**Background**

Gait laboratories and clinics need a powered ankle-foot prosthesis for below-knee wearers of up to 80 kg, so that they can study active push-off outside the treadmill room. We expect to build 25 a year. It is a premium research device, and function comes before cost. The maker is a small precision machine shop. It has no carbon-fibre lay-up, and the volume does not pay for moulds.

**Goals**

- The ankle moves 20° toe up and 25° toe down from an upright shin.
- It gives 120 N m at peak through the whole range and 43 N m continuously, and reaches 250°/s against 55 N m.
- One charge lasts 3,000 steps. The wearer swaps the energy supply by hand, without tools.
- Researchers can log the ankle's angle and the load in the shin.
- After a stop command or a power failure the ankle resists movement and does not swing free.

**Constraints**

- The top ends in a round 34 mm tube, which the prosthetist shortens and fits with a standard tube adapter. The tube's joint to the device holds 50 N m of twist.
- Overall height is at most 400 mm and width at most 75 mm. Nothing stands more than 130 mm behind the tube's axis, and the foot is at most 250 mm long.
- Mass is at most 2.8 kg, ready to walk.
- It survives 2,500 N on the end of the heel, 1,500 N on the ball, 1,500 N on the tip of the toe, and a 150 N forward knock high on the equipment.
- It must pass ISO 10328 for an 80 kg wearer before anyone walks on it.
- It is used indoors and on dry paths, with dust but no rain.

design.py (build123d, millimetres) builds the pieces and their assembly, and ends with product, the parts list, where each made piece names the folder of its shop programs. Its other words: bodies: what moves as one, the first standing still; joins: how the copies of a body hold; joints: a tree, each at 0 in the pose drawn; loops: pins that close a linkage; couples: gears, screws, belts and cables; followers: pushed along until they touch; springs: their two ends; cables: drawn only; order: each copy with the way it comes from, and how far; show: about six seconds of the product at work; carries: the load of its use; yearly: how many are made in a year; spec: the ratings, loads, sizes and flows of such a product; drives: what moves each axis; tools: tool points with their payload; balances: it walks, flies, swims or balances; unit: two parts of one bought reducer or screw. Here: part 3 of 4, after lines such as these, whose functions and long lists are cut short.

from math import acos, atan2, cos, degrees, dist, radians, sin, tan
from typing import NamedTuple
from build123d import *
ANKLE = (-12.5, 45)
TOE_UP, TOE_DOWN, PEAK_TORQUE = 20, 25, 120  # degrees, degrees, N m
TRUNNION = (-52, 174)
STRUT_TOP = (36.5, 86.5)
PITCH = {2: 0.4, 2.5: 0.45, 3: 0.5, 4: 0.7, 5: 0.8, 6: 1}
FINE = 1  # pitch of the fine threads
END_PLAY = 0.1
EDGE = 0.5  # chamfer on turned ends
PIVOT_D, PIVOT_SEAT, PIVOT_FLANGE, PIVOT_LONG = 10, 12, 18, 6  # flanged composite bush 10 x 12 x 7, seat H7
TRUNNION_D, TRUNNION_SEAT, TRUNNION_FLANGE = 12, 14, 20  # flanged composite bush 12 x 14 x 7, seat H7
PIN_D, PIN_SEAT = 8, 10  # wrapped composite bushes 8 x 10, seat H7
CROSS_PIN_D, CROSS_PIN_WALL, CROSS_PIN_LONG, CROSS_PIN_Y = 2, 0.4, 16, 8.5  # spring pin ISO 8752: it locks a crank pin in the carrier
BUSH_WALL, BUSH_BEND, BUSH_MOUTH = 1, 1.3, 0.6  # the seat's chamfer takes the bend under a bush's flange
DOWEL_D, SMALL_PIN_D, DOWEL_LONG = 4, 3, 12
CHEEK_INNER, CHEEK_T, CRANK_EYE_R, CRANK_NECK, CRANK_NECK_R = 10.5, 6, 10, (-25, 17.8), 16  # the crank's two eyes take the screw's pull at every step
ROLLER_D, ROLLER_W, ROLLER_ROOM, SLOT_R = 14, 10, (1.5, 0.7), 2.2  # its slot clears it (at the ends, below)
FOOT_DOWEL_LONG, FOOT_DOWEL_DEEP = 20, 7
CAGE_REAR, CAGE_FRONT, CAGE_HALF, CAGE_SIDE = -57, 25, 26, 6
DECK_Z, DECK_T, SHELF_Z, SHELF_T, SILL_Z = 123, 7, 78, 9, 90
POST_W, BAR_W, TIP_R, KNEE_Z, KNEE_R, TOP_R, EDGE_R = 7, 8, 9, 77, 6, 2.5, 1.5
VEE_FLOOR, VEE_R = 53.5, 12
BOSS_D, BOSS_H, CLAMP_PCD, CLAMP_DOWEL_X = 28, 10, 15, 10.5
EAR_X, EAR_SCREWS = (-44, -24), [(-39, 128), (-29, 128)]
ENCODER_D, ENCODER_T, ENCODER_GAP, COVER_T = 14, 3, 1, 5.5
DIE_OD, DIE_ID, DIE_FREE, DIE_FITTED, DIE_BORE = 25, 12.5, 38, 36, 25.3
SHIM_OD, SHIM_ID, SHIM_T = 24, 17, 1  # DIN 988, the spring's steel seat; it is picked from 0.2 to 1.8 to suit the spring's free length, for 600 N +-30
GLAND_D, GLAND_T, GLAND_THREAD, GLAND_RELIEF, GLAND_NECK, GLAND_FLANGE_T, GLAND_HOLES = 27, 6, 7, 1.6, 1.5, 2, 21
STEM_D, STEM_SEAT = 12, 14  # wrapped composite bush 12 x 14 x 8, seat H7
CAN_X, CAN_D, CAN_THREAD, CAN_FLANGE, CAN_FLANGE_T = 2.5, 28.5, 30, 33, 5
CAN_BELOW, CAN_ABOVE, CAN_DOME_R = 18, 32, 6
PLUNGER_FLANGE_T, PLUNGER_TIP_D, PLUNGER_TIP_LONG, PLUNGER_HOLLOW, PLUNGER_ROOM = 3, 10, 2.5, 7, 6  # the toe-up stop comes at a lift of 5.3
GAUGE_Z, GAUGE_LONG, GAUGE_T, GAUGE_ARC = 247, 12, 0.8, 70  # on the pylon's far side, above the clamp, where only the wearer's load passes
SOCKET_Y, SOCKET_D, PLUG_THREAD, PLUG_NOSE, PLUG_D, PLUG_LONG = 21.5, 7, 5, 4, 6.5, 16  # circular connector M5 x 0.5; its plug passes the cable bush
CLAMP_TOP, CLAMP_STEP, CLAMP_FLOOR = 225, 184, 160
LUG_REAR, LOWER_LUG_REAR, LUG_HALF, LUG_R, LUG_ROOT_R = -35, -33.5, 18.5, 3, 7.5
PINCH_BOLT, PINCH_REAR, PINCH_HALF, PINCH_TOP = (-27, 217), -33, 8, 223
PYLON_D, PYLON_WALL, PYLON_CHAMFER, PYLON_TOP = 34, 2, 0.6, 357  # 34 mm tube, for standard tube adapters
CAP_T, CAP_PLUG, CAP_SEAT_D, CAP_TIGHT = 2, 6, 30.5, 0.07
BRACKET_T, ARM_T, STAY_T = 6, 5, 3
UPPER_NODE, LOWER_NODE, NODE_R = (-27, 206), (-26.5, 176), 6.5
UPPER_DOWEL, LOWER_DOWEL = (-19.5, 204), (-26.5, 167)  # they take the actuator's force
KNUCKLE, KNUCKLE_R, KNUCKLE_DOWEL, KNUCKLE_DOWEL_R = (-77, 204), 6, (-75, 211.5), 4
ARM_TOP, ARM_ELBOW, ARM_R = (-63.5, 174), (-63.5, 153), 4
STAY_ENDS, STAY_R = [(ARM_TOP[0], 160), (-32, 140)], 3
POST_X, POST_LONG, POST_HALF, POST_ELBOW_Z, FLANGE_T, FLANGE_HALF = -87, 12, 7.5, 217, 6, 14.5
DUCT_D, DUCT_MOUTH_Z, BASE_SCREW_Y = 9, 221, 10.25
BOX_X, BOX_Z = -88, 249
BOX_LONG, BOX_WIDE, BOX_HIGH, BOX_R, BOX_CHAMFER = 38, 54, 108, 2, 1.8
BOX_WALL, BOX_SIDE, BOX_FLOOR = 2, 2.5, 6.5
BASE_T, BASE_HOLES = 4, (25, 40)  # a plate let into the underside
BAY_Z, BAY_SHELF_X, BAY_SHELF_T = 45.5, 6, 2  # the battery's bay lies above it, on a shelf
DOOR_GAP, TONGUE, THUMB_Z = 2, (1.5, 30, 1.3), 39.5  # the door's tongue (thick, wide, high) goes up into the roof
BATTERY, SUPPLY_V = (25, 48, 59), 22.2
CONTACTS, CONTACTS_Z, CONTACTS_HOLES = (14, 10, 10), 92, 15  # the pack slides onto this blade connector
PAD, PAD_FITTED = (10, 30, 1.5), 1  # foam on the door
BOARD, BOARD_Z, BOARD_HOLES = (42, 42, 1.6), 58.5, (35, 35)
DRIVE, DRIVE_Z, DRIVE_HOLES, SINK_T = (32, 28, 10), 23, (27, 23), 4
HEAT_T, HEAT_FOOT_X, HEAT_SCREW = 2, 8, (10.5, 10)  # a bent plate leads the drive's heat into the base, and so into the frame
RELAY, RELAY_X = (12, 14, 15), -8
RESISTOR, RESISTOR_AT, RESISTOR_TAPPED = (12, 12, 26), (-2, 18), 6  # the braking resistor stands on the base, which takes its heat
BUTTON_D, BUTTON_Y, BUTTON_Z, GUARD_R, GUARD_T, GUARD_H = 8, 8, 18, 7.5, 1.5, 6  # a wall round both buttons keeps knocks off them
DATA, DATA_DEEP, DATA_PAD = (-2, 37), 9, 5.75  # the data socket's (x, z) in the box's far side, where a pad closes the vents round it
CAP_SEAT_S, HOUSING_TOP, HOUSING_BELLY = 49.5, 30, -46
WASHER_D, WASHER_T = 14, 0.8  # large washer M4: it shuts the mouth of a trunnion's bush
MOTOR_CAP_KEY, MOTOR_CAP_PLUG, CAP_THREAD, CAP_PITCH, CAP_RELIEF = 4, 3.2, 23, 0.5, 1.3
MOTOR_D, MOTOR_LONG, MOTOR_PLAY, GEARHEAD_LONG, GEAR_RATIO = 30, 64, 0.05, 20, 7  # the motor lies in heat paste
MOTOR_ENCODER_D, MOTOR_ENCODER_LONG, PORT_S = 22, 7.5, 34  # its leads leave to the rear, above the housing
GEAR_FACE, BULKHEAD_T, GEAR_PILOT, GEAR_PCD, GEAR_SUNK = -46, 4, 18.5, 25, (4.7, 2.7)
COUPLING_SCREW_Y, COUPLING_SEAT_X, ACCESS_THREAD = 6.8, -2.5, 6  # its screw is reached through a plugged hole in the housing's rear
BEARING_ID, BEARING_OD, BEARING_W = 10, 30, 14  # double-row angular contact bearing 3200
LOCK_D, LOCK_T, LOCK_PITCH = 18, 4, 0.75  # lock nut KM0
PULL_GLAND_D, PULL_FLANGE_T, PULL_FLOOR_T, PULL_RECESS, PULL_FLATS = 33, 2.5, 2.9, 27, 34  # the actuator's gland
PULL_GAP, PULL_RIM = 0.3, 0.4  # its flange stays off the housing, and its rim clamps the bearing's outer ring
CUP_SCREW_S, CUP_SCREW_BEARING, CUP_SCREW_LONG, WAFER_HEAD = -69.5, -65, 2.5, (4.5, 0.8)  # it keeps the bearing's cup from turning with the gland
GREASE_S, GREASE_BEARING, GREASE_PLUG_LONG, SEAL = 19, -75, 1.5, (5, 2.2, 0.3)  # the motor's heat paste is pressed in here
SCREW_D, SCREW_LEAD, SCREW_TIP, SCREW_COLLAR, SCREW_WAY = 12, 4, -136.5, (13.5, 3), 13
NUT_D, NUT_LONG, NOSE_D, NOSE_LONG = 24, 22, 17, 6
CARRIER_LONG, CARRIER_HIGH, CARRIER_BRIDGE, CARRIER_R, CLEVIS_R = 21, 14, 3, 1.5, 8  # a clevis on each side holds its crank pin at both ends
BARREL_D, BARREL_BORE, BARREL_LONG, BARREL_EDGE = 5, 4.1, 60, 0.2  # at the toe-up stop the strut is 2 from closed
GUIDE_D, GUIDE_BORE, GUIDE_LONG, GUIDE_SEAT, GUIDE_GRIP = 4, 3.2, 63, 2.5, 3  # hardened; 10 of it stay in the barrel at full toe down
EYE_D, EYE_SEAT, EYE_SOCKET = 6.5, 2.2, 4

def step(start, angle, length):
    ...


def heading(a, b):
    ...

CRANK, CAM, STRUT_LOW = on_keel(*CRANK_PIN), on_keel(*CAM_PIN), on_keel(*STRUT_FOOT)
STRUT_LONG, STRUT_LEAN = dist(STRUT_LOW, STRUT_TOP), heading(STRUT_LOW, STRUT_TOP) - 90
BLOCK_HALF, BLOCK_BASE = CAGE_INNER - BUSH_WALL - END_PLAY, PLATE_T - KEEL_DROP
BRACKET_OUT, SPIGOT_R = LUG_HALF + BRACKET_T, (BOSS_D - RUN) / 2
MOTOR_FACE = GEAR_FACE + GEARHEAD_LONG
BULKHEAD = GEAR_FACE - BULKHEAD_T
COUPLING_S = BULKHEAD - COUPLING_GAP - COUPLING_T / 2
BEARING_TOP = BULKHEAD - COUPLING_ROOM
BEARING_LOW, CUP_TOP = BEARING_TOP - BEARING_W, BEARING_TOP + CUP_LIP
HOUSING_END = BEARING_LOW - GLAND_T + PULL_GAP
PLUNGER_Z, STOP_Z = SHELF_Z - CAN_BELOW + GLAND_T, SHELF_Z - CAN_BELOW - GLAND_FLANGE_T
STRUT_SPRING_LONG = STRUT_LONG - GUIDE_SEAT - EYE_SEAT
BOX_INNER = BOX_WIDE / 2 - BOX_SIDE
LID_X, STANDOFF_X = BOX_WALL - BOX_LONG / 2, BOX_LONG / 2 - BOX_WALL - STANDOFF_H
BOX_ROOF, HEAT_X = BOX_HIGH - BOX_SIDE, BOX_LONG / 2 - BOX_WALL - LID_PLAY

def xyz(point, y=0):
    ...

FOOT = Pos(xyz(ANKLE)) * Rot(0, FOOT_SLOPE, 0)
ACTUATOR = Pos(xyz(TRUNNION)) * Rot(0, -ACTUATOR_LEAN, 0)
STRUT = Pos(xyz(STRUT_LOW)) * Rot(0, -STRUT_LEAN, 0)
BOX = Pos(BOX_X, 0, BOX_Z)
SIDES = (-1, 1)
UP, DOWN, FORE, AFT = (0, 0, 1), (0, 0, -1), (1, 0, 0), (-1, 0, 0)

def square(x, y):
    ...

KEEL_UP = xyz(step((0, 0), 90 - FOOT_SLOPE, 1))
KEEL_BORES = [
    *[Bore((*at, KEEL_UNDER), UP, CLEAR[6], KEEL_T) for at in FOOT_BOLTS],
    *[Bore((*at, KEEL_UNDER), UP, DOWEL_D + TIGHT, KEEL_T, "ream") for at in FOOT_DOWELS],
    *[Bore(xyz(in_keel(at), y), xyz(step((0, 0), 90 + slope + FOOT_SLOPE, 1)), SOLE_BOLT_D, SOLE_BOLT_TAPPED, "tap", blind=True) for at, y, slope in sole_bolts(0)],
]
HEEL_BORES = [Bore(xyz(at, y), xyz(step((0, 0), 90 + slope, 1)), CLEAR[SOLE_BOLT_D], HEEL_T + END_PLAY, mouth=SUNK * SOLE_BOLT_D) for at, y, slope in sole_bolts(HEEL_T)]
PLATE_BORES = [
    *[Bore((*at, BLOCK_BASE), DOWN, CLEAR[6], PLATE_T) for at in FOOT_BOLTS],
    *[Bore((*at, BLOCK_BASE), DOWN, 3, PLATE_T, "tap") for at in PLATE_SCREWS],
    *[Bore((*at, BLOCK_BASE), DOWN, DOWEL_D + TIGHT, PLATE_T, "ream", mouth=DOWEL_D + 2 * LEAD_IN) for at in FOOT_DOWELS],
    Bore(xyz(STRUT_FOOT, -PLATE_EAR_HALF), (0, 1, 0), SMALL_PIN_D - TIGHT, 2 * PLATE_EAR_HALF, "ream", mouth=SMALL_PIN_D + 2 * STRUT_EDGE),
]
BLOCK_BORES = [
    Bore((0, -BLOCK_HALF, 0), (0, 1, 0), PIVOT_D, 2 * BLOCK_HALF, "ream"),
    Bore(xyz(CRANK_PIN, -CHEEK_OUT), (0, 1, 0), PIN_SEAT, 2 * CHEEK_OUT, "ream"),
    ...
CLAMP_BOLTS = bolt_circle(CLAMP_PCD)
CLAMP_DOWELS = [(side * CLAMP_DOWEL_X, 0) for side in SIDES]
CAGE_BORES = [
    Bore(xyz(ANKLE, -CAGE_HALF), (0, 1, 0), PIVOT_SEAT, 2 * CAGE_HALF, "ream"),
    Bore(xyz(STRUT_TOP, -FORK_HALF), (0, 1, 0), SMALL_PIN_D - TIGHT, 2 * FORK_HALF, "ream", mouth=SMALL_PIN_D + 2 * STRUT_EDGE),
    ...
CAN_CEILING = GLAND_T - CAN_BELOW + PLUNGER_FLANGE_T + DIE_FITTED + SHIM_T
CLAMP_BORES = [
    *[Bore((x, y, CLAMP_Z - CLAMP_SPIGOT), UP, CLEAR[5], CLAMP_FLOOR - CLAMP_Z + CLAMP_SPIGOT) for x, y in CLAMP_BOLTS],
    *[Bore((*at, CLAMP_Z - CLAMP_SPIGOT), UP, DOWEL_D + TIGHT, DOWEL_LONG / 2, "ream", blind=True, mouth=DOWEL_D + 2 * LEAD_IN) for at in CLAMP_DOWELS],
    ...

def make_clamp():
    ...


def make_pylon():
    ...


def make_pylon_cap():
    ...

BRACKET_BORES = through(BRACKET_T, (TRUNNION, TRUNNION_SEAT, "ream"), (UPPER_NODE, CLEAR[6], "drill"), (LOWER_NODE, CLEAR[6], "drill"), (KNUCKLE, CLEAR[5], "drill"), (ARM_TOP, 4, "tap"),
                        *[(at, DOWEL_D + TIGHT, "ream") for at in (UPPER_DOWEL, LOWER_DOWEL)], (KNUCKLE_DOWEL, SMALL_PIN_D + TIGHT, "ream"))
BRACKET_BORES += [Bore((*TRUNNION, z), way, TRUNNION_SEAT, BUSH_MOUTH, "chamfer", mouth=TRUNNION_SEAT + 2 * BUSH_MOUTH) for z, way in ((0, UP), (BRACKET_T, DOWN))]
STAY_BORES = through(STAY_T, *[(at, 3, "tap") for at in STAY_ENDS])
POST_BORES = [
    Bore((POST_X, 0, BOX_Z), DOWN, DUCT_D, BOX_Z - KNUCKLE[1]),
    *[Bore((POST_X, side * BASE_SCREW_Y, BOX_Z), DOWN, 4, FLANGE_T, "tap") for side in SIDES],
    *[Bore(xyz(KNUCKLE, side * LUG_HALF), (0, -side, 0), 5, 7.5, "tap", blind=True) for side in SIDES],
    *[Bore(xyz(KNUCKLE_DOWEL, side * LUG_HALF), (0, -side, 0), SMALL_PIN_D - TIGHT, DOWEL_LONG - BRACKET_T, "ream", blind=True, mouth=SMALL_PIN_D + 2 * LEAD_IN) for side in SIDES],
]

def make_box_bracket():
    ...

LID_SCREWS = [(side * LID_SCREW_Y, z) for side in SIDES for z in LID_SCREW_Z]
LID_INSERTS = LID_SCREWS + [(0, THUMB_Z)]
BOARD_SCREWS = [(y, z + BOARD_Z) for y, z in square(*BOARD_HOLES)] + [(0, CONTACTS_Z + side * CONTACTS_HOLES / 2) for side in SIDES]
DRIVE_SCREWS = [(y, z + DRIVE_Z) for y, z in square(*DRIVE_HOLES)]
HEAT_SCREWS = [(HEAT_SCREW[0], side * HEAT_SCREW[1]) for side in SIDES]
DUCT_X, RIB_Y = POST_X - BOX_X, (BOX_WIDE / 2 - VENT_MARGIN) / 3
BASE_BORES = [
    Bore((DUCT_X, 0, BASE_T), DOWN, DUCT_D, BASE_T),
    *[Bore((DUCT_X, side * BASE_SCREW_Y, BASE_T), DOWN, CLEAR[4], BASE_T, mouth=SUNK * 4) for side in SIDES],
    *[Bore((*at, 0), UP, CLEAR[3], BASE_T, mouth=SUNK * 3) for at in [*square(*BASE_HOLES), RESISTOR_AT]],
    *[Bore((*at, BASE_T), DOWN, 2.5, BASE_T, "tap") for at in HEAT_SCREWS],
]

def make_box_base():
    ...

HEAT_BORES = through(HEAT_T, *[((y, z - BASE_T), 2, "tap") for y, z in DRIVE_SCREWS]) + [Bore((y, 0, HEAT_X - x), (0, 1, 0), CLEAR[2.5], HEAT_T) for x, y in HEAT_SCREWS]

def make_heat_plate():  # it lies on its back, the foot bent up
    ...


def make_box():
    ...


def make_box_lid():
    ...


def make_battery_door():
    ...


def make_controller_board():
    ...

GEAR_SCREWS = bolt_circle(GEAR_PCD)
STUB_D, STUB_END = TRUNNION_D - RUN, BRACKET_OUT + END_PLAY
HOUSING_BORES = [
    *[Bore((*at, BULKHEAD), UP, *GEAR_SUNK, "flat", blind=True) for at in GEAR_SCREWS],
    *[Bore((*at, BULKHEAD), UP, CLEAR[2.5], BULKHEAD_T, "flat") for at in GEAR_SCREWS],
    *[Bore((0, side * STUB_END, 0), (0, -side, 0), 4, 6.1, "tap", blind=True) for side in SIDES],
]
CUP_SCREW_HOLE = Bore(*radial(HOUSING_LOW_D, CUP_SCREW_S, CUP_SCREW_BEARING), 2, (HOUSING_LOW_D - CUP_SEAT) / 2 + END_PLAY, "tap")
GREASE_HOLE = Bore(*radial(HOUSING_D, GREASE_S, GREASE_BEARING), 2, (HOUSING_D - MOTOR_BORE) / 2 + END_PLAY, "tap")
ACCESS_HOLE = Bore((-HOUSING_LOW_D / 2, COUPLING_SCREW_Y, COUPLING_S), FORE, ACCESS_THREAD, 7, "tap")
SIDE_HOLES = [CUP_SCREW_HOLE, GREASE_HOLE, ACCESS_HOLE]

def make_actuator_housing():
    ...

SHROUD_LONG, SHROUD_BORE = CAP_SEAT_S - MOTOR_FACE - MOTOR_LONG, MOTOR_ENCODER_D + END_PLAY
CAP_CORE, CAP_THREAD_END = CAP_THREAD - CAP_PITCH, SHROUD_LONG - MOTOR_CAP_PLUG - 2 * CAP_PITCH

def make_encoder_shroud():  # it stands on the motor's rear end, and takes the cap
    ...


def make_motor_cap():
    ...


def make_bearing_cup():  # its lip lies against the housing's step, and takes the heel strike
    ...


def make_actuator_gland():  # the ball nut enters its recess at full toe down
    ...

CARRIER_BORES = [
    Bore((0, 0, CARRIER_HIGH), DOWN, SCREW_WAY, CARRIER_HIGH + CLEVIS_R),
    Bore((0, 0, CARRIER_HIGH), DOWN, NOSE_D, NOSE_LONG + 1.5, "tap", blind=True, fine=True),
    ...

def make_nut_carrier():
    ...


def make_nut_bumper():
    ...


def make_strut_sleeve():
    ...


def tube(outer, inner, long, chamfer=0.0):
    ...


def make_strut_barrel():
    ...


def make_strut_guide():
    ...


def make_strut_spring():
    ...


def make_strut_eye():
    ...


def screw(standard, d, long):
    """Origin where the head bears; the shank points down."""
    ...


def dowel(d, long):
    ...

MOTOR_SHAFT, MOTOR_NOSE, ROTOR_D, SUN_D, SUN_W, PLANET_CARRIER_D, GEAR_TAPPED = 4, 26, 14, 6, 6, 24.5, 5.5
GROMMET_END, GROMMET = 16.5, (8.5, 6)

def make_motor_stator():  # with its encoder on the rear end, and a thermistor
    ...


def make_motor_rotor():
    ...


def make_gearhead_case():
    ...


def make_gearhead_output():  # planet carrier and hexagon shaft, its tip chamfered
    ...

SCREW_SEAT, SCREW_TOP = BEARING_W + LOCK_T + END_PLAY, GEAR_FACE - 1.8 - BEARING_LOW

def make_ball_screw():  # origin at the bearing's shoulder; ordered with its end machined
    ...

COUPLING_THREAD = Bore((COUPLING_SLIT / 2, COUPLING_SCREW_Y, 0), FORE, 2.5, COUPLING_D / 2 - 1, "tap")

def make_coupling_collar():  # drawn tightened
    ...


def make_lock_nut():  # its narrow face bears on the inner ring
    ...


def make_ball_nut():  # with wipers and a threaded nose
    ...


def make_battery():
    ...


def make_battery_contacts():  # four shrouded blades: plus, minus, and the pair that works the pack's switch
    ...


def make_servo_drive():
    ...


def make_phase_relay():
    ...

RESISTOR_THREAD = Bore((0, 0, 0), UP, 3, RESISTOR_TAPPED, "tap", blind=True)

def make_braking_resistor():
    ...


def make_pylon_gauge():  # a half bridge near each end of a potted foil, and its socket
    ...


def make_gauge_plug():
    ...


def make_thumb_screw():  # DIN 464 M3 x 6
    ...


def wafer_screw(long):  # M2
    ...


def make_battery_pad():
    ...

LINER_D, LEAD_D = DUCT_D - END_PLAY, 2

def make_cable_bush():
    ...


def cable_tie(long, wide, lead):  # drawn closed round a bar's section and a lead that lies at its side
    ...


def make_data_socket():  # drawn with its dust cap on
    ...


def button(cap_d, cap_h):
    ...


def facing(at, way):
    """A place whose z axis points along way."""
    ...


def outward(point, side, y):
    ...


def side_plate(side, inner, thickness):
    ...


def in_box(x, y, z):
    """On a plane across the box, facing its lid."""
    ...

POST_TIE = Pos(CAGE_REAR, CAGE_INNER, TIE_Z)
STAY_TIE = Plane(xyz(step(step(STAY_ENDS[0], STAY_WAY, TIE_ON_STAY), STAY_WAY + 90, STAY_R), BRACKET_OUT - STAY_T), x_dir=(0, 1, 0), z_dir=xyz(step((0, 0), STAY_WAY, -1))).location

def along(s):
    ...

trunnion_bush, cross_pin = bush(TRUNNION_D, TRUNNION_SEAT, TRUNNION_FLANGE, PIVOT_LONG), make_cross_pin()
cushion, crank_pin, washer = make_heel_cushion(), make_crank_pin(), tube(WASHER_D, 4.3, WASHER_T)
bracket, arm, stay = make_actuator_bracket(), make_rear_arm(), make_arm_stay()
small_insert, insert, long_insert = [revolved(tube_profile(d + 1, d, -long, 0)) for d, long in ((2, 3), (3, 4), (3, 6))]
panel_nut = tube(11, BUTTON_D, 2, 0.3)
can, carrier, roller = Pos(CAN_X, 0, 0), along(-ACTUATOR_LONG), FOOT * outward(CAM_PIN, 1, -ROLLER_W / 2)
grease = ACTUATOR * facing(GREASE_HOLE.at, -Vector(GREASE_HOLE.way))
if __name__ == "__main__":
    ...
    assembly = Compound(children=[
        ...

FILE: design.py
        *[Pos(x, y, DECK_Z + BOSS_H - DOWEL_LONG / 2) * dowel(DOWEL_D, DOWEL_LONG) for x, y in CLAMP_DOWELS],  # Clamp dowel
        Location() * make_clamp(),  # Clamp-1
        *[Pos(x, y, CLAMP_FLOOR) * screw("ISO4762", 5, 35) for x, y in CLAMP_BOLTS],  # Clamp screw
        outward(PINCH_BOLT, -1, PINCH_HALF) * screw("ISO4762", 5, 16),  # Pinch bolt-1
        Pos(0, 0, CLAMP_FLOOR) * make_pylon(),  # Pylon-1
        Pos(0, 0, GAUGE_Z) * make_pylon_gauge(),  # Pylon gauge-1
        Pos(0, SOCKET_Y, GAUGE_Z) * make_gauge_plug(),  # Gauge plug-1
        Pos(0, 0, PYLON_TOP - CAP_T) * make_pylon_cap(),  # Pylon cap-1
        *[side_plate(side, LUG_HALF, BRACKET_T) * bracket for side in SIDES],  # Actuator bracket
        *[facing(xyz(TRUNNION, side * LUG_HALF), (0, -side, 0)) * trunnion_bush for side in SIDES],  # Trunnion bush
        *[outward(at, side, BRACKET_OUT) * screw("ISO7380", 6, 16) for side in SIDES for at in (UPPER_NODE, LOWER_NODE)],  # Bracket screw
        *[outward(at, side, BRACKET_OUT - DOWEL_LONG) * dowel(DOWEL_D, DOWEL_LONG) for side in SIDES for at in (UPPER_DOWEL, LOWER_DOWEL)],  # Bracket dowel
        *[side_plate(side, BRACKET_OUT, ARM_T) * arm for side in SIDES],  # Rear arm
        *[outward(at, side, BRACKET_OUT + ARM_T) * screw("ISO7380", 4, 10) for side in SIDES for at in (ARM_TOP, *EAR_SCREWS)],  # Arm screw
        *[side_plate(side, BRACKET_OUT - STAY_T, STAY_T) * stay for side in SIDES],  # Arm stay
        *[outward(at, side, BRACKET_OUT + ARM_T) * screw("ISO7380", 3, 8) for side in SIDES for at in STAY_ENDS],  # Stay screw
        Location() * make_box_bracket(),  # Box bracket-1
        *[outward(KNUCKLE, side, BRACKET_OUT) * screw("ISO7380", 5, 12) for side in SIDES],  # Knuckle screw
        *[outward(KNUCKLE_DOWEL, side, BRACKET_OUT - DOWEL_LONG) * dowel(SMALL_PIN_D, DOWEL_LONG) for side in SIDES],  # Knuckle dowel
        POST_TIE * cable_tie(POST_W, CAGE_SIDE, CAGE_SIDE / 2),  # Post tie-1
        STAY_TIE * cable_tie(STAY_T, 2 * STAY_R, STAY_R),  # Stay tie-1
        BOX * make_box_base(),  # Box base-1
        *[BOX * Pos(DUCT_X, side * BASE_SCREW_Y, BASE_T) * screw("ISO10642", 4, 10) for side in SIDES],  # Base screw
        BOX * Pos(DUCT_X, 0, BASE_T) * make_cable_bush(),  # Cable bush-1
        in_box(HEAT_X, 0, BASE_T) * make_heat_plate(),  # Heat plate-1
        *[BOX * Pos(x, y, BASE_T + HEAT_T) * screw("ISO4762", 2.5, 6) for x, y in HEAT_SCREWS],  # Heat plate screw
        BOX * make_box(),  # Box-1
        in_box(LID_X, 0, 0) * make_box_lid(),  # Box lid-1
        in_box(LID_X, 0, 0) * make_battery_door(),  # Battery door-1
        in_box(LID_X - BOX_WALL, 0, THUMB_Z) * make_thumb_screw(),  # Thumb screw-1
        *[BOX * facing((*at, BASE_T), DOWN) * long_insert for at in square(*BASE_HOLES)],  # Floor insert
        *[BOX * facing((*at, 0), DOWN) * screw("ISO10642", 3, 10) for at in square(*BASE_HOLES)],  # Box screw
        *[in_box(LID_X, y, z) * insert for y, z in LID_INSERTS],  # Lid insert
        *[in_box(LID_X - BOX_WALL, y, z) * screw("ISO7380", 3, 6) for y, z in LID_SCREWS],  # Lid screw
        in_box(STANDOFF_X, 0, BOARD_Z) * make_controller_board(),  # Controller board-1
        in_box(STANDOFF_X, 0, CONTACTS_Z) * make_battery_contacts(),  # Battery contacts-1
        *[in_box(STANDOFF_X, y, z) * small_insert for y, z in BOARD_SCREWS],  # Board insert
        *[in_box(STANDOFF_X - BOARD[2], y, z) * screw("ISO4762", 2, 5) for y, z in BOARD_SCREWS],  # Board screw
        in_box(HEAT_X - HEAT_T, 0, DRIVE_Z) * make_servo_drive(),  # Servo drive-1
        *[in_box(HEAT_X - HEAT_T - SINK_T, y, z) * screw("ISO4762", 2, 6) for y, z in DRIVE_SCREWS],  # Heat sink screw
        BOX * Pos(RELAY_X, -BOX_INNER, BOX_FLOOR) * make_phase_relay(),  # Phase relay-1
        BOX * Pos(*RESISTOR_AT, BASE_T) * make_braking_resistor(),  # Braking resistor-1
        BOX * facing((*RESISTOR_AT, 0), DOWN) * screw("ISO10642", 3, 8),  # Resistor screw-1
        BOX * Pos(LID_X + PAD_FITTED, 0, BAY_Z) * make_battery(),  # Battery-1
        in_box(LID_X, 0, BAY_Z + 0.6 * BATTERY[2]) * make_battery_pad(),  # Battery pad-1
        in_box(LID_X - BOX_WALL, BUTTON_Y, BUTTON_Z) * button(12, 3),  # Stop button-1
        in_box(LID_X - BOX_WALL, -BUTTON_Y, BUTTON_Z) * button(7, 1.5),  # Power button-1
        *[place * panel_nut for place in [*[in_box(LID_X + 2, side * BUTTON_Y, BUTTON_Z) for side in SIDES], BOX * outward(DATA, 1, BOX_INNER - 2)]],  # Button nut
        BOX * outward(DATA, 1, BOX_WIDE / 2) * make_data_socket(),  # Data socket-1
        ACTUATOR * make_actuator_housing(),  # Actuator housing-1
        *[ACTUATOR * outward((0, 0), side, STUB_END) * washer for side in SIDES],  # Trunnion washer
        *[ACTUATOR * outward((0, 0), side, STUB_END + WASHER_T) * screw("ISO7380", 4, 6) for side in SIDES],  # Trunnion screw
        ACTUATOR * facing(CUP_SCREW_HOLE.at, -Vector(CUP_SCREW_HOLE.way)) * wafer_screw(CUP_SCREW_LONG),  # Cup screw-1
        grease * tube(*SEAL),  # Grease seal-1
        grease * Pos(0, 0, SEAL[2]) * wafer_screw(GREASE_PLUG_LONG),  # Grease plug-1
        ACTUATOR * facing(ACCESS_HOLE.at, AFT) * Pos(0, 0, -1) * screw("ISO4026", ACCESS_THREAD, 5),  # Access plug-1
        along(MOTOR_FACE + MOTOR_LONG) * make_encoder_shroud(),  # Encoder shroud-1
        along(CAP_SEAT_S) * make_motor_cap(),  # Motor cap-1
        along(MOTOR_FACE) * make_motor_stator(),  # Motor stator-1
        along(MOTOR_FACE) * make_motor_rotor(),  # Motor rotor-1
        along(GEAR_FACE) * make_gearhead_case(),  # Gearhead case-1
        along(MOTOR_FACE - 3.5 - SUN_W) * tube(SUN_D, MOTOR_SHAFT, SUN_W),  # Gearhead sun-1
        along(GEAR_FACE) * make_gearhead_output(),  # Gearhead output-1
        *[ACTUATOR * facing((*at, BULKHEAD + GEAR_SUNK[1]), DOWN) * screw("ISO4762", 2.5, 6) for at in GEAR_SCREWS],  # Gearhead screw
        along(CUP_TOP) * make_bearing_cup(),  # Bearing cup-1
        along(BEARING_LOW) * tube(BEARING_OD, 20.1, BEARING_W, 0.6),  # Bearing outer ring-1
        along(BEARING_LOW) * tube(20, BEARING_ID, BEARING_W),  # Bearing inner ring-1
        along(BEARING_TOP) * make_lock_nut(),  # Lock nut-1
        along(COUPLING_S) * make_coupling_collar(),  # Coupling collar-1

        along(COUPLING_S) * facing((COUPLING_SEAT_X, COUPLING_SCREW_Y, 0), AFT) * screw("ISO4762", 2.5, 10),  # Coupling screw-1
        along(HOUSING_END - PULL_GAP) * make_actuator_gland(),  # Actuator gland-1
        along(BEARING_LOW) * make_ball_screw(),  # Ball screw-1
        carrier * Pos(0, 0, CARRIER_HIGH) * make_ball_nut(),  # Ball nut-1
        carrier * Pos(0, 0, CARRIER_HIGH + NUT_LONG) * make_nut_bumper(),  # Nut bumper-1
        carrier * make_nut_carrier(),  # Nut carrier-1
        *[carrier * Pos(0, side * BLOCK_HALF, 0) * Rot(90 * side, 0, 0) * crank_pin for side in SIDES],  # Crank pin
        *[carrier * Pos(CROSS_PIN_LONG / 2, side * CROSS_PIN_Y, 0) * Rot(0, 90, 0) * cross_pin for side in SIDES],  # Cross pin
        STRUT * make_strut_sleeve(),  # Strut sleeve-1
        STRUT * Pos(0, 0, GUIDE_SEAT) * make_strut_guide(),  # Strut guide-1
        STRUT * Pos(0, 0, GUIDE_SEAT) * make_strut_spring(),  # Strut spring-1
        STRUT * Pos(0, 0, STRUT_LONG - EYE_SEAT - BARREL_LONG) * make_strut_barrel(),  # Strut barrel-1
        STRUT * Pos(0, 0, STRUT_LONG) * make_strut_eye(),  # Strut eye-1
    ])


def made(folder, material, finish, **more):
    return {"folder": folder, "material": material, "finish": finish, **more}


def bought(name, material, finish, grams, **more):
    return {"bought": name, "material": material, "finish": finish, "grams": grams, **more}


def thread(male, d, pitch, start, end):
    return {"male": male, "d": d, "pitch": pitch, "from": list(start), "to": list(end)}


def tapped(bores):
    return [thread(False, bore.d, bore.pitch, bore.at, Vector(bore.at) + Vector(bore.way) * bore.depth) for bore in bores if bore.kind == "tap"]


def axial(male, d, pitch, low, high):
    return thread(male, d, pitch, (0, 0, low), (0, 0, high))


def copies(name, count, first=1):
    return [f"{name}-{k}" for k in range(first, first + count)]


def point(place, *local):
    return [round(v, 3) for v in (place * Pos(*local)).position]


def direction(place, *local):
    return [round(v, 5) for v in (place * Pos(*local)).position - place.position]


def put(names, way=None, travel=None, **more):
    return {"put": names if isinstance(names, list) else [names], **({"from": list(way), "travel": travel} if way else {}), **more}


def from_both_sides(name, each, travel):
    """The near side's copies, then the far side's."""
    return [put(copies(name, each, 1 + each * (side > 0)), (0, side, 0), travel) for side in SIDES]


def moves(*steps):
    return [list(move) for move in steps]


RED_LEAD, BLACK_LEAD = "red rubber", "black rubber"


def cable(d, *stations, finish=BLACK_LEAD):
    return {"d": d, "finish": finish, "through": [[body, list(at), list(way)] for body, at, way in stations]}


def boxed(x, y, z, way):
    return "shank", point(BOX, x, y, z), way


AL7075, AL6061, NEAR, FAR = "aluminium 7075-T6", "aluminium 6061-T6", (0, -1, 0), (0, 1, 0)
GREEN, ORANGE, BLACK, BRIGHT = "#14524a anodised aluminium", "#f2690f anodised aluminium", "#121214 anodised aluminium", "aluminium"
LEAF_PAINT = "#121214 paint"  # over a shot-peened skin; an anodic layer would shorten the leaves' fatigue life
AXIS_UP, AXIS_DOWN, STRUT_UP, STRUT_DOWN = direction(ACTUATOR, 0, 0, 1), direction(ACTUATOR, 0, 0, -1), direction(STRUT, 0, 0, 1), direction(STRUT, 0, 0, -1)
KEEL_DOWN, KEEL_FORE, AXIS_FORE, AXIS_AFT = -Vector(KEEL_UP), direction(FOOT, 1, 0, 0), direction(ACTUATOR, 1, 0, 0), direction(ACTUATOR, -1, 0, 0)
MOTOR = "brushless motor 30 x 64, 4 poles, 24 V 200 W, 12 mN m/A, 0.08 ohm, 135 mN m continuous, 35 A peak, with 512-line encoder and thermistor"
GEARHEAD = "planetary gearbox 30 x 20, one stage, 7:1, 3 N m peak, hexagon shaft 5"
BALL_SCREW = "ball screw and nut 12 x 4, nose M17 x 1, with wipers, 4.9 kN dynamic, 6.6 kN static"  # nut and shaft end made to order
BEARING = "double-row angular contact ball bearing 3200-2RS, 10 x 30 x 14"
BUSH_STRIP = "mild steel strip with sintered bronze and PTFE lining"


def hard_pin(d, long):
    return bought(f"hardened dowel pin {d} m6 x {long}, steel, ISO 8734", "hardened steel", "bright steel", round(0.006 * d * d * long, 1))


def flanged_bush(bore, seat, flange, grams):
    return bought(f"flanged composite bush {bore} x {seat} x {PIVOT_LONG + BUSH_WALL}, flange {flange}", BUSH_STRIP, "tin-plated steel", grams)


def dry_bush(bore, seat, long):
    return bought(f"wrapped composite bush {bore} x {seat} x {long}", BUSH_STRIP, "tin-plated steel", round(0.006 * (seat ** 2 - bore ** 2) * long, 1))


def lengths(top, pin):
    """A link from the shank to the foot: how much longer it gets at each end of the ankle's range."""
    swung = [step(ANKLE, heading(ANKLE, pin) + angle, dist(ANKLE, pin)) for angle in (-TOE_DOWN, TOE_UP)]
    shortest, longest = sorted(dist(top, at) - dist(top, pin) for at in swung)
    return [round(shortest - END_PLAY, 1), round(longest + END_PLAY, 1)]


ENCODER_LEAD_Y = CAGE_HALF + ENCODER_GAP + ENCODER_T / 2
DRIVE_FACE, SOCKETS_Z, PLUG_X, PLUG_Z = HEAT_X - HEAT_T - DRIVE[2], DRIVE_Z + DRIVE[1] / 2 - 2.5, STANDOFF_X - BOARD[2] - 4.5, BOARD_Z - 17
RELAY_FACE, RELAY_TOP, BUTTON_END, PHASE_D = RELAY[1] - BOX_INNER, BOX_FLOOR + RELAY[2], LID_X - BOX_WALL + 11, 1.8


def down_the_duct(bearing, to_z):
    """Six leads lie round the duct's axis."""
    x, y = step((POST_X, 0), bearing, 2.4)
    return [("shank", (x, y, z), DOWN) for z in (BOX_Z + BASE_T, to_z)]


def into_motor(y, s):
    return "actuator", point(along(PORT_S + s), -GROMMET_END, y, 0), AXIS_FORE


SCREW_TRAVEL, STRUT_TRAVEL = lengths(TRUNNION, CRANK), lengths(STRUT_TOP, STRUT_LOW)

product = {
    "name": "Powered ankle-foot prosthesis",
    "yearly": 25,
    "pieces": {
        "Keel leaf": made("keel_leaf", AL7075, LEAF_PAINT, threads=tapped(KEEL_BORES)),
        "Heel leaf": made("heel_leaf", AL7075, LEAF_PAINT),
        "Heel cushion": made("heel_cushion", "rubber NBR", "black rubber"),  # 80 Shore A: 1.5 MPa at heel strike
        "Foot plate": made("foot_plate", AL7075, GREEN, threads=tapped(PLATE_BORES)),
        "Ankle block": made("ankle_block", AL7075, GREEN, threads=tapped(BLOCK_BORES)),
        "Ankle shaft": made("ankle_shaft", "case-hardening steel 16MnCr5", "bright steel"),
        "Crank pin": made("crank_pin", "case-hardening steel 16MnCr5", "bright steel"),
        "Cam pin": made("cam_pin", "case-hardening steel 16MnCr5", "bright steel"),
        "Cam roller": made("cam_roller", "bearing steel 100Cr6", "bright steel"),
        "Cage": made("cage", AL7075, ORANGE, threads=tapped(CAGE_BORES)),
        "Encoder cover": made("encoder_cover", "PA12", "#14524a plastic"),
        "Spring can": made("spring_can", AL7075, "#5c666b anodised aluminium", threads=[axial(True, CAN_THREAD, FINE, 2, SHELF_T), axial(False, GLAND_D, FINE, -CAN_BELOW, GLAND_THREAD - CAN_BELOW)]),
        "Gland": made("gland", AL7075, "#3a3c3e anodised aluminium", threads=[axial(True, GLAND_D, FINE, GLAND_RELIEF, GLAND_T)]),
        "Plunger": made("plunger", "case-hardening steel 16MnCr5", "bright steel"),
        "Base ring": made("base_ring", AL6061, BLACK),
        "Clamp": made("clamp", AL7075, "#0f332c anodised aluminium", threads=tapped(CLAMP_BORES)),
        "Pylon": made("pylon", AL6061, BRIGHT),
        "Pylon cap": made("pylon_cap", AL6061, BRIGHT),
        "Actuator bracket": made("actuator_bracket", AL7075, BLACK, threads=tapped(BRACKET_BORES)),
        "Rear arm": made("rear_arm", AL6061, ORANGE),
        "Arm stay": made("arm_stay", "stainless steel 304", "stainless steel", threads=tapped(STAY_BORES)),
        "Box bracket": made("box_bracket", AL7075, BLACK, threads=tapped(POST_BORES)),
        "Box base": made("box_base", AL7075, BLACK, threads=tapped(BASE_BORES)),
        "Heat plate": made("heat_plate", "aluminium 5052-H32", BLACK, threads=tapped(HEAT_BORES)),
        "Box": made("box", "PA12", "#14524a plastic"),
        "Box lid": made("box_lid", "PA12", "#14524a plastic"),
        "Battery door": made("battery_door", "PA12", "#14524a plastic"),
        "Controller board": made("controller_board", "FR4", "green"),
        "Actuator housing": made("actuator_housing", AL7075, BLACK, threads=[axial(False, PULL_GLAND_D, FINE, HOUSING_END, HOUSING_END + GLAND_THREAD), *tapped(HOUSING_BORES + SIDE_HOLES)]),
        "Encoder shroud": made("encoder_shroud", AL6061, BLACK, threads=[axial(False, CAP_THREAD, CAP_PITCH, CAP_THREAD_END, SHROUD_LONG)]),
        "Motor cap": made("motor_cap", AL6061, BRIGHT, threads=[axial(True, CAP_THREAD, CAP_PITCH, -MOTOR_CAP_PLUG, -CAP_RELIEF)]),
        "Bearing cup": made("bearing_cup", AL7075, BLACK),
        "Actuator gland": made("actuator_gland", AL7075, BLACK, threads=[axial(True, PULL_GLAND_D, FINE, GLAND_RELIEF, GLAND_T)]),
        "Nut carrier": made("nut_carrier", "alloy steel 42CrMo4", "blackened steel", threads=tapped(CARRIER_BORES)),
        "Nut bumper": made("nut_bumper", "rubber NBR", "black rubber"),  # 90 Shore A
        "Strut sleeve": made("strut_sleeve", AL6061, "#c8322d anodised aluminium"),
        "Strut guide": made("strut_guide", "stainless steel 420", "stainless steel"),
        "Strut barrel": made("strut_barrel", "stainless steel 304", "stainless steel"),
        "Strut eye": made("strut_eye", "brass C360", "brass"),
        "Strut spring": made("strut_spring", "stainless steel 304", "stainless steel"),
        "Motor stator": bought(MOTOR, "steel", "blackened steel", 225, threads=[axial(True, MOTOR_NOSE, 0.5, -3, 0)]),
        "Motor rotor": bought(MOTOR, "steel", "bright steel", 62),
        "Gearhead case": bought(GEARHEAD, "steel", "bright steel", 52, threads=[axial(False, MOTOR_NOSE, 0.5, GEARHEAD_LONG - 3, GEARHEAD_LONG)] + [thread(False, 2.5, PITCH[2.5], (*at, 0), (*at, GEAR_TAPPED)) for at in GEAR_SCREWS]),
        "Gearhead sun": bought(GEARHEAD, "steel", "bright steel", 0.8),
        "Gearhead output": bought(GEARHEAD, "steel", "bright steel", 34),
        "Ball screw": bought(BALL_SCREW, "bearing steel", "bright steel", 60, threads=[axial(True, SCREW_D, SCREW_LEAD, SCREW_TIP - BEARING_LOW, -SCREW_COLLAR[1]), axial(True, BEARING_ID, LOCK_PITCH, BEARING_W, SCREW_SEAT)]),
        "Ball nut": bought(BALL_SCREW, "bearing steel", "blackened steel", 58, threads=[axial(False, SCREW_D, SCREW_LEAD, -NOSE_LONG, NUT_LONG), axial(True, NOSE_D, FINE, -NOSE_LONG, 0)]),
        "Bearing outer ring": bought(BEARING, "bearing steel", "bright steel", 32),
        "Bearing inner ring": bought(BEARING, "bearing steel", "bright steel", 19),
        "Lock nut": bought("slotted lock nut DIN 981 KM0, M10 x 0.75, 18 x 4", "steel", "bright steel", 4, threads=[axial(False, BEARING_ID, LOCK_PITCH, 0, LOCK_T)]),
        "Coupling collar": bought("thin clamp collar 8 x 20 x 6, one slit, for a screw M2.5", "aluminium", "aluminium", 4, threads=tapped([COUPLING_THREAD])),
        "Parallel spring": bought(f"die spring ISO 10243, extra heavy load, {DIE_OD} x {DIE_ID}, free length {DIE_FREE}, 300 N/mm", "spring steel 51CrV4", "yellow paint", 68),
        "Spring shim": bought(f"shim ring {SHIM_ID} x {SHIM_OD} x {SHIM_T}, steel, DIN 988", "steel", "bright steel", 1.8),
        "Cross pin": bought("slotted spring pin ISO 8752 2 x 16, heavy duty, 2.82 kN", "spring steel", "oiled spring steel", 0.236),
        "Ankle bush": flanged_bush(PIVOT_D, PIVOT_SEAT, PIVOT_FLANGE, 2.9),
        "Trunnion bush": flanged_bush(TRUNNION_D, TRUNNION_SEAT, TRUNNION_FLANGE, 3.4),
        "Crank bush": dry_bush(PIN_D, PIN_SEAT, CHEEK_T),
        "Roller bush": dry_bush(PIN_D, PIN_SEAT, ROLLER_W),
        "Plunger bush": dry_bush(STEM_D, STEM_SEAT, GLAND_FLANGE_T + GLAND_T),
        "Battery": bought("hard-cased slide-in lithium polymer battery pack 6S, 22.2 V 850 mAh, 35 A peak, with protection board, 35 A fuse, thermistor and electronic switch", "plastic", "black plastic", 145),
        "Battery contacts": bought("blind-mating blade connector for slide-in packs, 4 ways, 35 A, with flange", "plastic", "black plastic", 3),
        "Battery pad": bought("self-adhesive foam strip 10 x 30 x 1.5", "foam", "black rubber", 0.1),
        "Servo drive": bought("miniature servo drive module 24 V, 18 A, 35 A peak, CAN, safe torque off, brake output 0.5 A, regeneration clamp", "aluminium", "blue plastic", 20),
        "Phase relay": bought("twin changeover relay, coil 24 V 0.6 W, contacts 2 x 20 A, 35 A peak", "plastic", "black plastic", 6),
        "Braking resistor": bought("three-phase braking resistor, 3 x 0.27 ohm in star, 35 A peak, 150 J, wire-wound in an aluminium case 12 x 12 x 26", "aluminium", "aluminium", 9, threads=tapped([RESISTOR_THREAD])),
        "Pylon gauge": bought("foil strain gauge full bridge 350 ohm, 3.3 V, potted, with circular socket M5, 4 ways", "polyimide", "black plastic", 2,
                              threads=[thread(False, PLUG_THREAD, CAP_PITCH, (0, SOCKET_Y, 0), (0, SOCKET_Y, PLUG_NOSE + EDGE))]),
        "Gauge plug": bought("circular plug M5 x 0.5, 4 ways, keyed, IP67, moulded on its screened lead", "plastic", "black plastic", 1.5, threads=[axial(True, PLUG_THREAD, CAP_PITCH, 0, PLUG_NOSE)]),
        "Ankle encoder": bought("absolute magnetic encoder module 14 x 3, 14 bit, 3.3 V, PWM output", "plastic", "black plastic", 1),
        "Encoder magnet": bought("disc magnet 6 x 2.5, magnetised across, neodymium", "neodymium", "nickel", 0.5),
        "Stop button": bought("latching stop push button M8 x 0.75, red mushroom, normally closed, 24 V 0.5 A", "plastic", "red plastic", 3, threads=[axial(True, BUTTON_D, 0.75, -7, 0)]),
        "Power button": bought("latching push button M8 x 0.75, 24 V 0.5 A", "stainless steel", "stainless steel", 3, threads=[axial(True, BUTTON_D, 0.75, -7, 0)]),
        "Data socket": bought("circular data socket, panel thread M8 x 0.75, 4 ways, with captive dust cap", "plastic", "black plastic", 3, threads=[axial(True, BUTTON_D, 0.75, -7, 0)]),
        "Button nut": bought("slotted round panel nut M8x0.75, 11 wide, 2 thick, brass", "brass", "brass", 0.7, threads=[axial(False, BUTTON_D, 0.75, 0, 2)]),
        "Cable bush": bought("flanged nylon cable bush 9 x 8 x 30, flange 11", "PA6", "black plastic", 0.5),
        **{name: bought("nylon tie strap 2.5 x 60, closed round a flat bar", "PA6", "black plastic", 0.1, flexible=True) for name in ("Post tie", "Stay tie")},
        "Thumb screw": bought("knurled thumb screw M3 x 6, with collar, head 12 x 7.5", "stainless steel", "stainless steel", 3.5, threads=[axial(True, 3, PITCH[3], -6, 0)]),
        **{name: bought(f"wafer-head socket screw M2 x {long}, head 4.5 x 0.8", "steel", "zinc steel", 0.1, threads=[axial(True, 2, PITCH[2], -long, 0)])
           for name, long in (("Cup screw", CUP_SCREW_LONG), ("Grease plug", GREASE_PLUG_LONG))},
        "Trunnion washer": bought("large washer NF E 25-513 L, M4, 14 x 0.8, zinc steel", "steel", "zinc steel", 0.9),
        "Foot dowel": hard_pin(DOWEL_D, FOOT_DOWEL_LONG),
        "Clamp dowel": hard_pin(DOWEL_D, DOWEL_LONG),
        "Bracket dowel": hard_pin(DOWEL_D, DOWEL_LONG),
        "Knuckle dowel": hard_pin(SMALL_PIN_D, DOWEL_LONG),
        "Lower strut pin": hard_pin(SMALL_PIN_D, 16),
        "Upper strut pin": hard_pin(SMALL_PIN_D, 12),
        **{name: {"bought": size, "finish": "zinc steel"} for name, size in {
            "Plate screw": "ISO7380 M3x4", "Bracket screw": "ISO7380 M6x16", "Arm screw": "ISO7380 M4x10", "Stay screw": "ISO7380 M3x8", "Knuckle screw": "ISO7380 M5x12",
            "Trunnion screw": "ISO7380 M4x6", "Pinch bolt": "ISO4762 M5x16"}.items()},
        **{name: {"bought": size} for name, size in {
            "Shaft set screw": "ISO4026 M4x5", "Foot screw": "ISO7380 M6x22", "Rear foot screw": "ISO7380 M6x25", "Sole screw": "ISO10642 M4x8", "Cover screw": "ISO4762 M2.5x10",
            "Clamp screw": "ISO4762 M5x35", "Base screw": "ISO10642 M4x10", "Box screw": "ISO10642 M3x10", "Lid screw": "ISO7380 M3x6", "Board screw": "ISO4762 M2x5", "Heat sink screw": "ISO4762 M2x6",
            "Heat plate screw": "ISO4762 M2.5x6", "Gearhead screw": "ISO4762 M2.5x6", "Floor insert": "INSERT M3x6", "Lid insert": "INSERT M3x4", "Board insert": "INSERT M2x3",
            "Coupling screw": "ISO4762 M2.5x10", "Access plug": "ISO4026 M6x5", "Resistor screw": "ISO10642 M3x8", "Grease seal": "NYLON M2"}.items()},
    },
    # The parallel spring is listed with the shank and the strut's spring with no body; each works between the two under "springs"
    # The drive is rigid, without a series spring: the heel's cushions take the strike (2500 N there give 3.6 kN on the screw and 2 N m on the gearhead),
    # the parallel spring stores the roll-over, and the pylon's gauge reads the torque both ways.
    "bodies": {
        "foot": ["Keel leaf-1", "Heel leaf-1", "Foot plate-1", "Ankle block-1", "Ankle shaft-1"],
        "roller": ["Cam roller-1", "Roller bush-1"],
        "shank": ["Cage-1", "Encoder cover-1", "Ankle encoder-1", "Upper strut pin-1", "Spring can-1", "Gland-1", "Plunger bush-1", "Parallel spring-1", "Spring shim-1", "Base ring-1", "Clamp-1", "Pinch bolt-1",
                  "Pylon-1", "Pylon gauge-1", "Gauge plug-1", "Pylon cap-1", "Post tie-1", "Stay tie-1", "Box bracket-1", "Box base-1", "Cable bush-1", "Heat plate-1", "Box-1", "Box lid-1", "Battery door-1",
                  "Thumb screw-1", "Controller board-1", "Servo drive-1", "Phase relay-1", "Braking resistor-1", "Resistor screw-1", "Battery-1", "Battery contacts-1", "Battery pad-1", "Stop button-1", "Power button-1", "Data socket-1"]
        + [copy for name, count in {
            "Ankle bush": 2, "Cover screw": 2, "Clamp dowel": 2, "Clamp screw": 4, "Actuator bracket": 2, "Trunnion bush": 2, "Bracket screw": 4, "Bracket dowel": 4, "Rear arm": 2, "Arm screw": 6,
            "Arm stay": 2, "Stay screw": 4, "Knuckle screw": 2, "Knuckle dowel": 2, "Base screw": 2, "Heat plate screw": 2, "Heat sink screw": 4, "Floor insert": 4, "Box screw": 4, "Lid insert": 5,
            "Lid screw": 4, "Board insert": 6, "Board screw": 6, "Button nut": 3,
        }.items() for copy in copies(name, count)],
        "actuator": ["Actuator housing-1", "Encoder shroud-1", "Motor cap-1", "Motor stator-1", "Gearhead case-1", "Actuator gland-1", "Bearing cup-1", "Bearing outer ring-1", "Cup screw-1", "Access plug-1",
                     "Grease seal-1", "Grease plug-1", *copies("Gearhead screw", 4), *copies("Trunnion washer", 2), *copies("Trunnion screw", 2)],
        "rotor": ["Motor rotor-1", "Gearhead sun-1"],
        "spindle": ["Ball screw-1", "Lock nut-1", "Gearhead output-1", "Bearing inner ring-1", "Coupling collar-1", "Coupling screw-1"],
        "carrier": ["Nut carrier-1", "Ball nut-1", "Nut bumper-1", *copies("Crank pin", 2), *copies("Cross pin", 2)],
        "plunger": ["Plunger-1"],
        "barrel": ["Strut barrel-1", "Strut eye-1"],
        "sleeve": ["Strut sleeve-1", "Strut guide-1"],
    },
    # Steel screws, lock nut, glands, can and the ball nut's nose go in with medium thread locker, motor cap and access plug with thread sealant; the pinch bolt takes 5 N m.
    "joins": [
        *[[copy, leaf, "glue"] for copy in copies("Heel cushion", 2) for leaf in ("Keel leaf-1", "Heel leaf-1")],
        *[[copy, "Ankle block-1", "press"] for copy in ["Cam pin-1", *copies("Foot dowel", 2), *copies("Crank bush", 2)]],
        ["Roller bush-1", "Cam roller-1", "press"], ["Plunger bush-1", "Gland-1", "press"], ["Bearing outer ring-1", "Bearing cup-1", "press"],
        ["Pylon gauge-1", "Pylon-1", "glue"], ["Encoder shroud-1", "Motor stator-1", "glue"], ["Phase relay-1", "Box-1", "glue"],
        ["Lower strut pin-1", "Foot plate-1", "press"], ["Encoder magnet-1", "Ankle shaft-1", "glue"], ["Ankle encoder-1", "Encoder cover-1", "glue"],
        *[[copy, "Cage-1", "press"] for copy in ["Upper strut pin-1", *copies("Ankle bush", 2), *copies("Clamp dowel", 2)]],
        ["Pylon-1", "Clamp-1", "clamp"], ["Pylon cap-1", "Pylon-1", "press"], ["Nut bumper-1", "Ball nut-1", "glue"], ["Battery pad-1", "Battery door-1", "glue"],
        ["Post tie-1", "Cage-1", "tie"], ["Stay tie-1", "Arm stay-2", "tie"],
        *[[f"Trunnion bush-{k}", f"Actuator bracket-{k}", "press"] for k in (1, 2)],
        *[[copy, "Clamp-1", "press"] for copy in copies("Bracket dowel", 4)],
        *[[copy, "Box bracket-1", "press"] for copy in copies("Knuckle dowel", 2)],
        *[[copy, "Box-1", "press"] for copy in copies("Floor insert", 4) + copies("Lid insert", 5) + copies("Board insert", 6)],
        *[[f"Cross pin-{k}", held, "press"] for k in (1, 2) for held in ("Nut carrier-1", f"Crank pin-{k}")],
        ["Coupling collar-1", "Ball screw-1", "clamp"],
        ["Gearhead sun-1", "Motor rotor-1", "press"],  # by the gearmotor's supplier
        ["Strut guide-1", "Strut sleeve-1", "glue"], ["Strut eye-1", "Strut barrel-1", "glue"],
    ],
    "joints": [
        {"name": "ankle", "type": "hinge", "on": "foot", "moves": "shank", "at": xyz(ANKLE), "axis": FAR, "range": [-TOE_DOWN, TOE_UP]},
        {"name": "trunnion", "type": "hinge", "on": "shank", "moves": "actuator", "at": xyz(TRUNNION), "axis": FAR, "range": [-1.5, 0.1]},
        {"name": "screw travel", "type": "slide", "on": "actuator", "moves": "carrier", "at": xyz(CRANK), "axis": AXIS_DOWN, "range": SCREW_TRAVEL},
        {"name": "screw spin", "type": "hinge", "on": "actuator", "moves": "spindle", "at": point(along(BEARING_LOW), 0, 0, 0), "axis": AXIS_UP},
        {"name": "motor", "type": "hinge", "on": "actuator", "moves": "rotor", "at": xyz(TRUNNION), "axis": AXIS_UP},
        {"name": "roller", "type": "hinge", "on": "foot", "moves": "roller", "at": xyz(CAM), "axis": FAR},
        {"name": "plunger", "type": "slide", "on": "shank", "moves": "plunger", "at": [CAN_X, 0, PLUNGER_Z], "axis": UP, "range": [0, PLUNGER_ROOM]},
        {"name": "strut pivot", "type": "hinge", "on": "shank", "moves": "barrel", "at": xyz(STRUT_TOP), "axis": FAR, "range": [-29, 27]},
        {"name": "strut slide", "type": "slide", "on": "barrel", "moves": "sleeve", "at": xyz(STRUT_LOW), "axis": STRUT_DOWN, "range": STRUT_TRAVEL},
    ],
    "loops": [{"between": ["carrier", "foot"], "at": xyz(CRANK), "axis": FAR}, {"between": ["sleeve", "foot"], "at": xyz(STRUT_LOW), "axis": FAR}],
    "couples": [
        {"follows": "screw spin", "drive": "screw travel", "ratio": 360 / SCREW_LEAD, "between": ["Ball screw-1", "Ball nut-1"], "unit": True},
        {"follows": "motor", "drive": "screw spin", "ratio": GEAR_RATIO, "between": ["Gearhead sun-1", "Gearhead output-1"], "unit": True},
    ],
    "followers": [{"joint": "plunger", "between": ["Plunger-1", "Cam roller-1"], "toward": -1}],
    "springs": [
        {"copy": "Parallel spring-1", "from": ["plunger", [CAN_X, 0, PLUNGER_Z + PLUNGER_FLANGE_T]], "to": ["shank", [CAN_X, 0, SHELF_Z + CAN_CEILING - SHIM_T]]},
        {"copy": "Strut spring-1", "from": ["sleeve", point(STRUT, 0, 0, GUIDE_SEAT)], "to": ["barrel", point(STRUT, 0, 0, GUIDE_SEAT + STRUT_SPRING_LONG)]},
    ],
    # 401:1 from the motor at 81% with the shin upright: 135 mN m gives 43 N m, and 0.37 N m (31 A) gives 120 N m. Level walking at 80 kg asks 41 N m RMS
    # beside the parallel spring (9, 21 and 30 N m at 0, 10 and 20 degrees). At 22.2 V it runs at 264 degrees a second unloaded, and at 250 against 55 N m.
    # The crank's arm varies: at 35 A the peak is over 120 N m through the whole range; one figure stands for all
    "drives": [{"joint": "ankle", "by": ["Motor stator-1", "Motor rotor-1"], "rated": 43, "peak": PEAK_TORQUE, "speed": 250, "brake": False}],
    "tools": [{"on": "Pylon-1", "at": [0, 0, PYLON_TOP], "payload_kg": 80}],
    "balances": True,
    "carries": [{"on": ["Pylon-1"], "newtons": 2500}],
    # Supply: the battery gives 22.2 V, 35 A peak, through its fuse and electronic switch, which the power button works. It lasts about 3,500 steps,
    # is swapped by hand behind its door, and is charged off the leg in its maker's balancing charger.
    #   22.2 V, 35 A peak: battery contacts to servo drive, and from it through the phase relay to the motor's three phases (1 mm2 PTFE leads).
    #   22.2 V, 0.03 A: the drive's brake output to the relay's coil.
    #   22.2 V, 0.1 A: from the drive, with CAN, to the controller board (J1, 4 ways), which makes 5 V, 0.3 A and 3.3 V, 0.15 A.
    #   Motor encoder and thermistor: to the servo drive, 5 V. Pylon gauge: by its own plug to board J2 (5 ways), 3.3 V. Ankle encoder: board J3 (3 ways), 3.3 V.
    #   Data socket: board J4 (2 ways), 3.3 V serial, which only sends.
    #   The board's sounder and lamp face the front vents, and warn at 30% and 15% of the charge and at any fault. At 10% push-off ends, and for an hour
    #   the drive only holds the ankle like a passive foot, within its current limit, so that the wearer can sit down and change the pack.
    #   The stop button opens the drive's safe-torque-off input; the logic runs on. On a stop or a fault the relay drops and puts the motor on the braking resistor:
    #   21 V at 250 degrees a second drive 34 A through 0.62 ohm. The ankle then sinks to its stop at about 100 degrees a second under the wearer; it has no holding brake.
    "cables": [
        *[cable(PHASE_D, boxed(DRIVE_FACE, -4, z, AFT), boxed(-1.5, RELAY_FACE, z, NEAR)) for z in (16, 18, 20)],
        *[cable(PHASE_D, boxed(x, RELAY_FACE, 12, FAR), *down_the_duct(bearing, 223), into_motor(y, s)) for x, bearing, y, s in ((-1.2, 210, -0.5, -1.2), (0.9, 270, -2.6, 0), (3, 330, -0.5, 1.2))],
        *[cable(PHASE_D, boxed(-6, RELAY_FACE, z, FAR), boxed(-6, RESISTOR_AT[1] - RESISTOR[1] / 2, z, FAR)) for z in (8.5, 10.5, 12.5)],
        *[cable(1, boxed(DRIVE_FACE, y, SOCKETS_Z, AFT), boxed(-2, y - 8, RELAY_TOP, DOWN)) for y in (-9, -7)],
        cable(LEAD_D, boxed(DRIVE_FACE, 8, SOCKETS_Z, AFT), boxed(-1.5, 4.5, 26, DOWN), *down_the_duct(30, 223), into_motor(2.2, 0)),
        cable(LEAD_D, boxed(PLUG_X, 9.6, PLUG_Z, AFT), boxed(-4.5, 6, 30, DOWN), *down_the_duct(90, 212), ("shank", (-76, 13, 176), (0.4, 0.3, -0.85)),
              ("shank", point(STAY_TIE, -LEAD_D / 2, STAY_R, 0), direction(STAY_TIE, 0, 0, -1)), ("shank", (-38, 19.5, 150.5), FORE), ("shank", (-12, 24, 166), (0.6, 0.15, 0.8)),
              ("shank", (0, SOCKET_Y + 3, 205), UP), ("shank", (0, SOCKET_Y, GAUGE_Z - PLUG_LONG), UP)),
        cable(LEAD_D, boxed(PLUG_X, -9, PLUG_Z, AFT), boxed(-4.5, -2, 30, DOWN), *down_the_duct(150, 209), ("shank", (-76, 14, 160), (0.25, 0.25, -0.95)),
              *[("shank", point(POST_TIE, -LEAD_D / 2, CAGE_SIDE / 2, z), DOWN) for z in (16, 0)], ("shank", (-58.5, 25, 90), DOWN), ("shank", (-36, ENCODER_LEAD_Y, 66), (1, 0, -0.4)),
              ("shank", (ANKLE[0], ENCODER_LEAD_Y, VEE_FLOOR + 3), DOWN), ("shank", (ANKLE[0], ENCODER_LEAD_Y, ANKLE[1] + ENCODER_D / 2), DOWN)),
        *[cable(2.2, boxed(12.5, CONTACTS[0] / 2, CONTACTS_Z + up, FAR), boxed(x, 22.7, 83, DOWN), boxed(x, 22.7, 34, DOWN), boxed(8, DRIVE[0] / 2 - 1, DRIVE_Z - up, NEAR), finish=finish)
          for x, up, finish in ((15.6, 2, RED_LEAD), (13.2, -2, BLACK_LEAD))],
        *[cable(1, boxed(PLUG_X, y, PLUG_Z, AFT), boxed(1.5, y, (PLUG_Z + SOCKETS_Z) / 2, DOWN), boxed(DRIVE_FACE, y, SOCKETS_Z, FORE), finish=finish)
          for y, finish in ((1.75, RED_LEAD), (0.25, BLACK_LEAD), (-1.25, "yellow rubber"), (-2.75, "green rubber"))],
        *[cable(1.2, boxed(BUTTON_END, BUTTON_Y + side, BUTTON_Z, FORE), boxed(DRIVE_FACE, BUTTON_Y + side, BUTTON_Z, FORE)) for side in SIDES],
        cable(1.5, boxed(PLUG_X, 13.5, PLUG_Z, AFT), boxed(DATA[0], BOX_WIDE / 2 - DATA_DEEP, DATA[1], FAR)),
        *[cable(1.2, boxed(BUTTON_END, side - BUTTON_Y, BUTTON_Z, FORE), boxed(-4.4, side - BUTTON_Y, 23, UP), boxed(3, side - 21, 29, FORE), boxed(14 + side, -22.7, 38, UP), boxed(14 + side, -22.7, 83, UP),
                boxed(12.5, -CONTACTS[0] / 2, CONTACTS_Z + side, FAR)) for side in SIDES],
    ],
    "order": [
        {"group": "roller", "steps": [put("Cam roller-1"), put("Roller bush-1", FAR, 15)]},
        {"group": "block", "steps": [
            put("Ankle block-1"), put("@roller", KEEL_UP, 20), put("Cam pin-1", NEAR, 35), *from_both_sides("Crank bush", 1, 12), put(copies("Foot dowel", 2), KEEL_DOWN, 20)]},
        {"group": "foot", "steps": [
            put("Keel leaf-1"), put("Foot plate-1", KEEL_UP, 30), put("@block", KEEL_UP, 40), put(["Rear foot screw-1", *copies("Foot screw", 2)], KEEL_DOWN, 30),
            put(copies("Plate screw", 2), KEEL_UP, 50), put(copies("Heel cushion", 2), KEEL_DOWN, 25), put("Heel leaf-1", DOWN, 30),
            *[put(copies("Sole screw", 2, first), -Vector(HEEL_BORES[first].way), 20) for first in (1, 3)]]},
        {"group": "bearing", "steps": [put("Bearing cup-1"), put(["Bearing outer ring-1", "Bearing inner ring-1"], AXIS_DOWN, 20)]},

        {"group": "spindle", "steps": [
            put(["Ball screw-1", "Ball nut-1"]), *[put(name, AXIS_UP, 65) for name in ("Nut bumper-1", "Actuator gland-1", "@bearing", "Lock nut-1", "Coupling collar-1")]]},
        {"group": "gearmotor", "steps": [
            put(["Gearhead case-1", "Gearhead sun-1", "Gearhead output-1"]), put(["Motor stator-1", "Motor rotor-1"], AXIS_UP, 20), put("Encoder shroud-1", AXIS_UP, 15), put("Motor cap-1", AXIS_UP, 10)]},
        {"group": "actuator", "steps": [
            put("Actuator housing-1"), put("@gearmotor", AXIS_UP, 95), put(copies("Gearhead screw", 4), AXIS_DOWN, 45), put("@spindle", AXIS_DOWN, 45), put("Nut carrier-1", AXIS_DOWN, 35),
            put("Cup screw-1", direction(ACTUATOR, *-Vector(CUP_SCREW_HOLE.way)), 10), put("Coupling screw-1", AXIS_AFT, 30), put("Access plug-1", AXIS_AFT, 10),
            *[put(name, direction(ACTUATOR, *-Vector(GREASE_HOLE.way)), 10) for name in ("Grease seal-1", "Grease plug-1")]]},
        {"group": "gland", "steps": [put("Gland-1"), put("Plunger bush-1", DOWN, 12)]},
        {"group": "can", "steps": [put("Spring can-1"), put("Spring shim-1", DOWN, 50), put("Parallel spring-1", DOWN, 50), put("Plunger-1", DOWN, 50), put("@gland", DOWN, 25)]},
        {"group": "cage", "steps": [put("Cage-1"), *[put(f"Ankle bush-{k}", path=moves((0, -10 * side, 0), (0, 0, -30))) for k, side in enumerate(SIDES, 1)], put("@can", DOWN, 75),
                                     put(copies("Clamp dowel", 2), UP, 15)]},
        {"group": "shaft", "steps": [put("Ankle shaft-1"), put("Encoder magnet-1", FAR, 8)]},
        {"group": "encoder", "steps": [put("Encoder cover-1"), put("Ankle encoder-1", NEAR, 10)]},
        {"group": "pylon", "steps": [put("Pylon-1"), put("Pylon gauge-1", FAR, 15), put("Pylon cap-1", UP, 12)]},
        *[{"group": f"bracket {k}", "steps": [put(f"Actuator bracket-{k}"), put(f"Trunnion bush-{k}", (0, -side, 0), 12)]} for k, side in enumerate(SIDES, 1)],
        *[{"group": f"arm {k}", "steps": [put(f"Rear arm-{k}"), put(f"Arm stay-{k}", (0, -side, 0), 10), put(copies("Stay screw", 2, 2 * k - 1), (0, side, 0), 15)]} for k, side in enumerate(SIDES, 1)],
        {"group": "lid", "steps": [put("Box lid-1"), put(["Stop button-1", "Power button-1"], AFT, 20), put(copies("Button nut", 2), FORE, 15)]},
        {"group": "door", "steps": [put("Battery door-1"), put("Battery pad-1", FORE, 10)]},
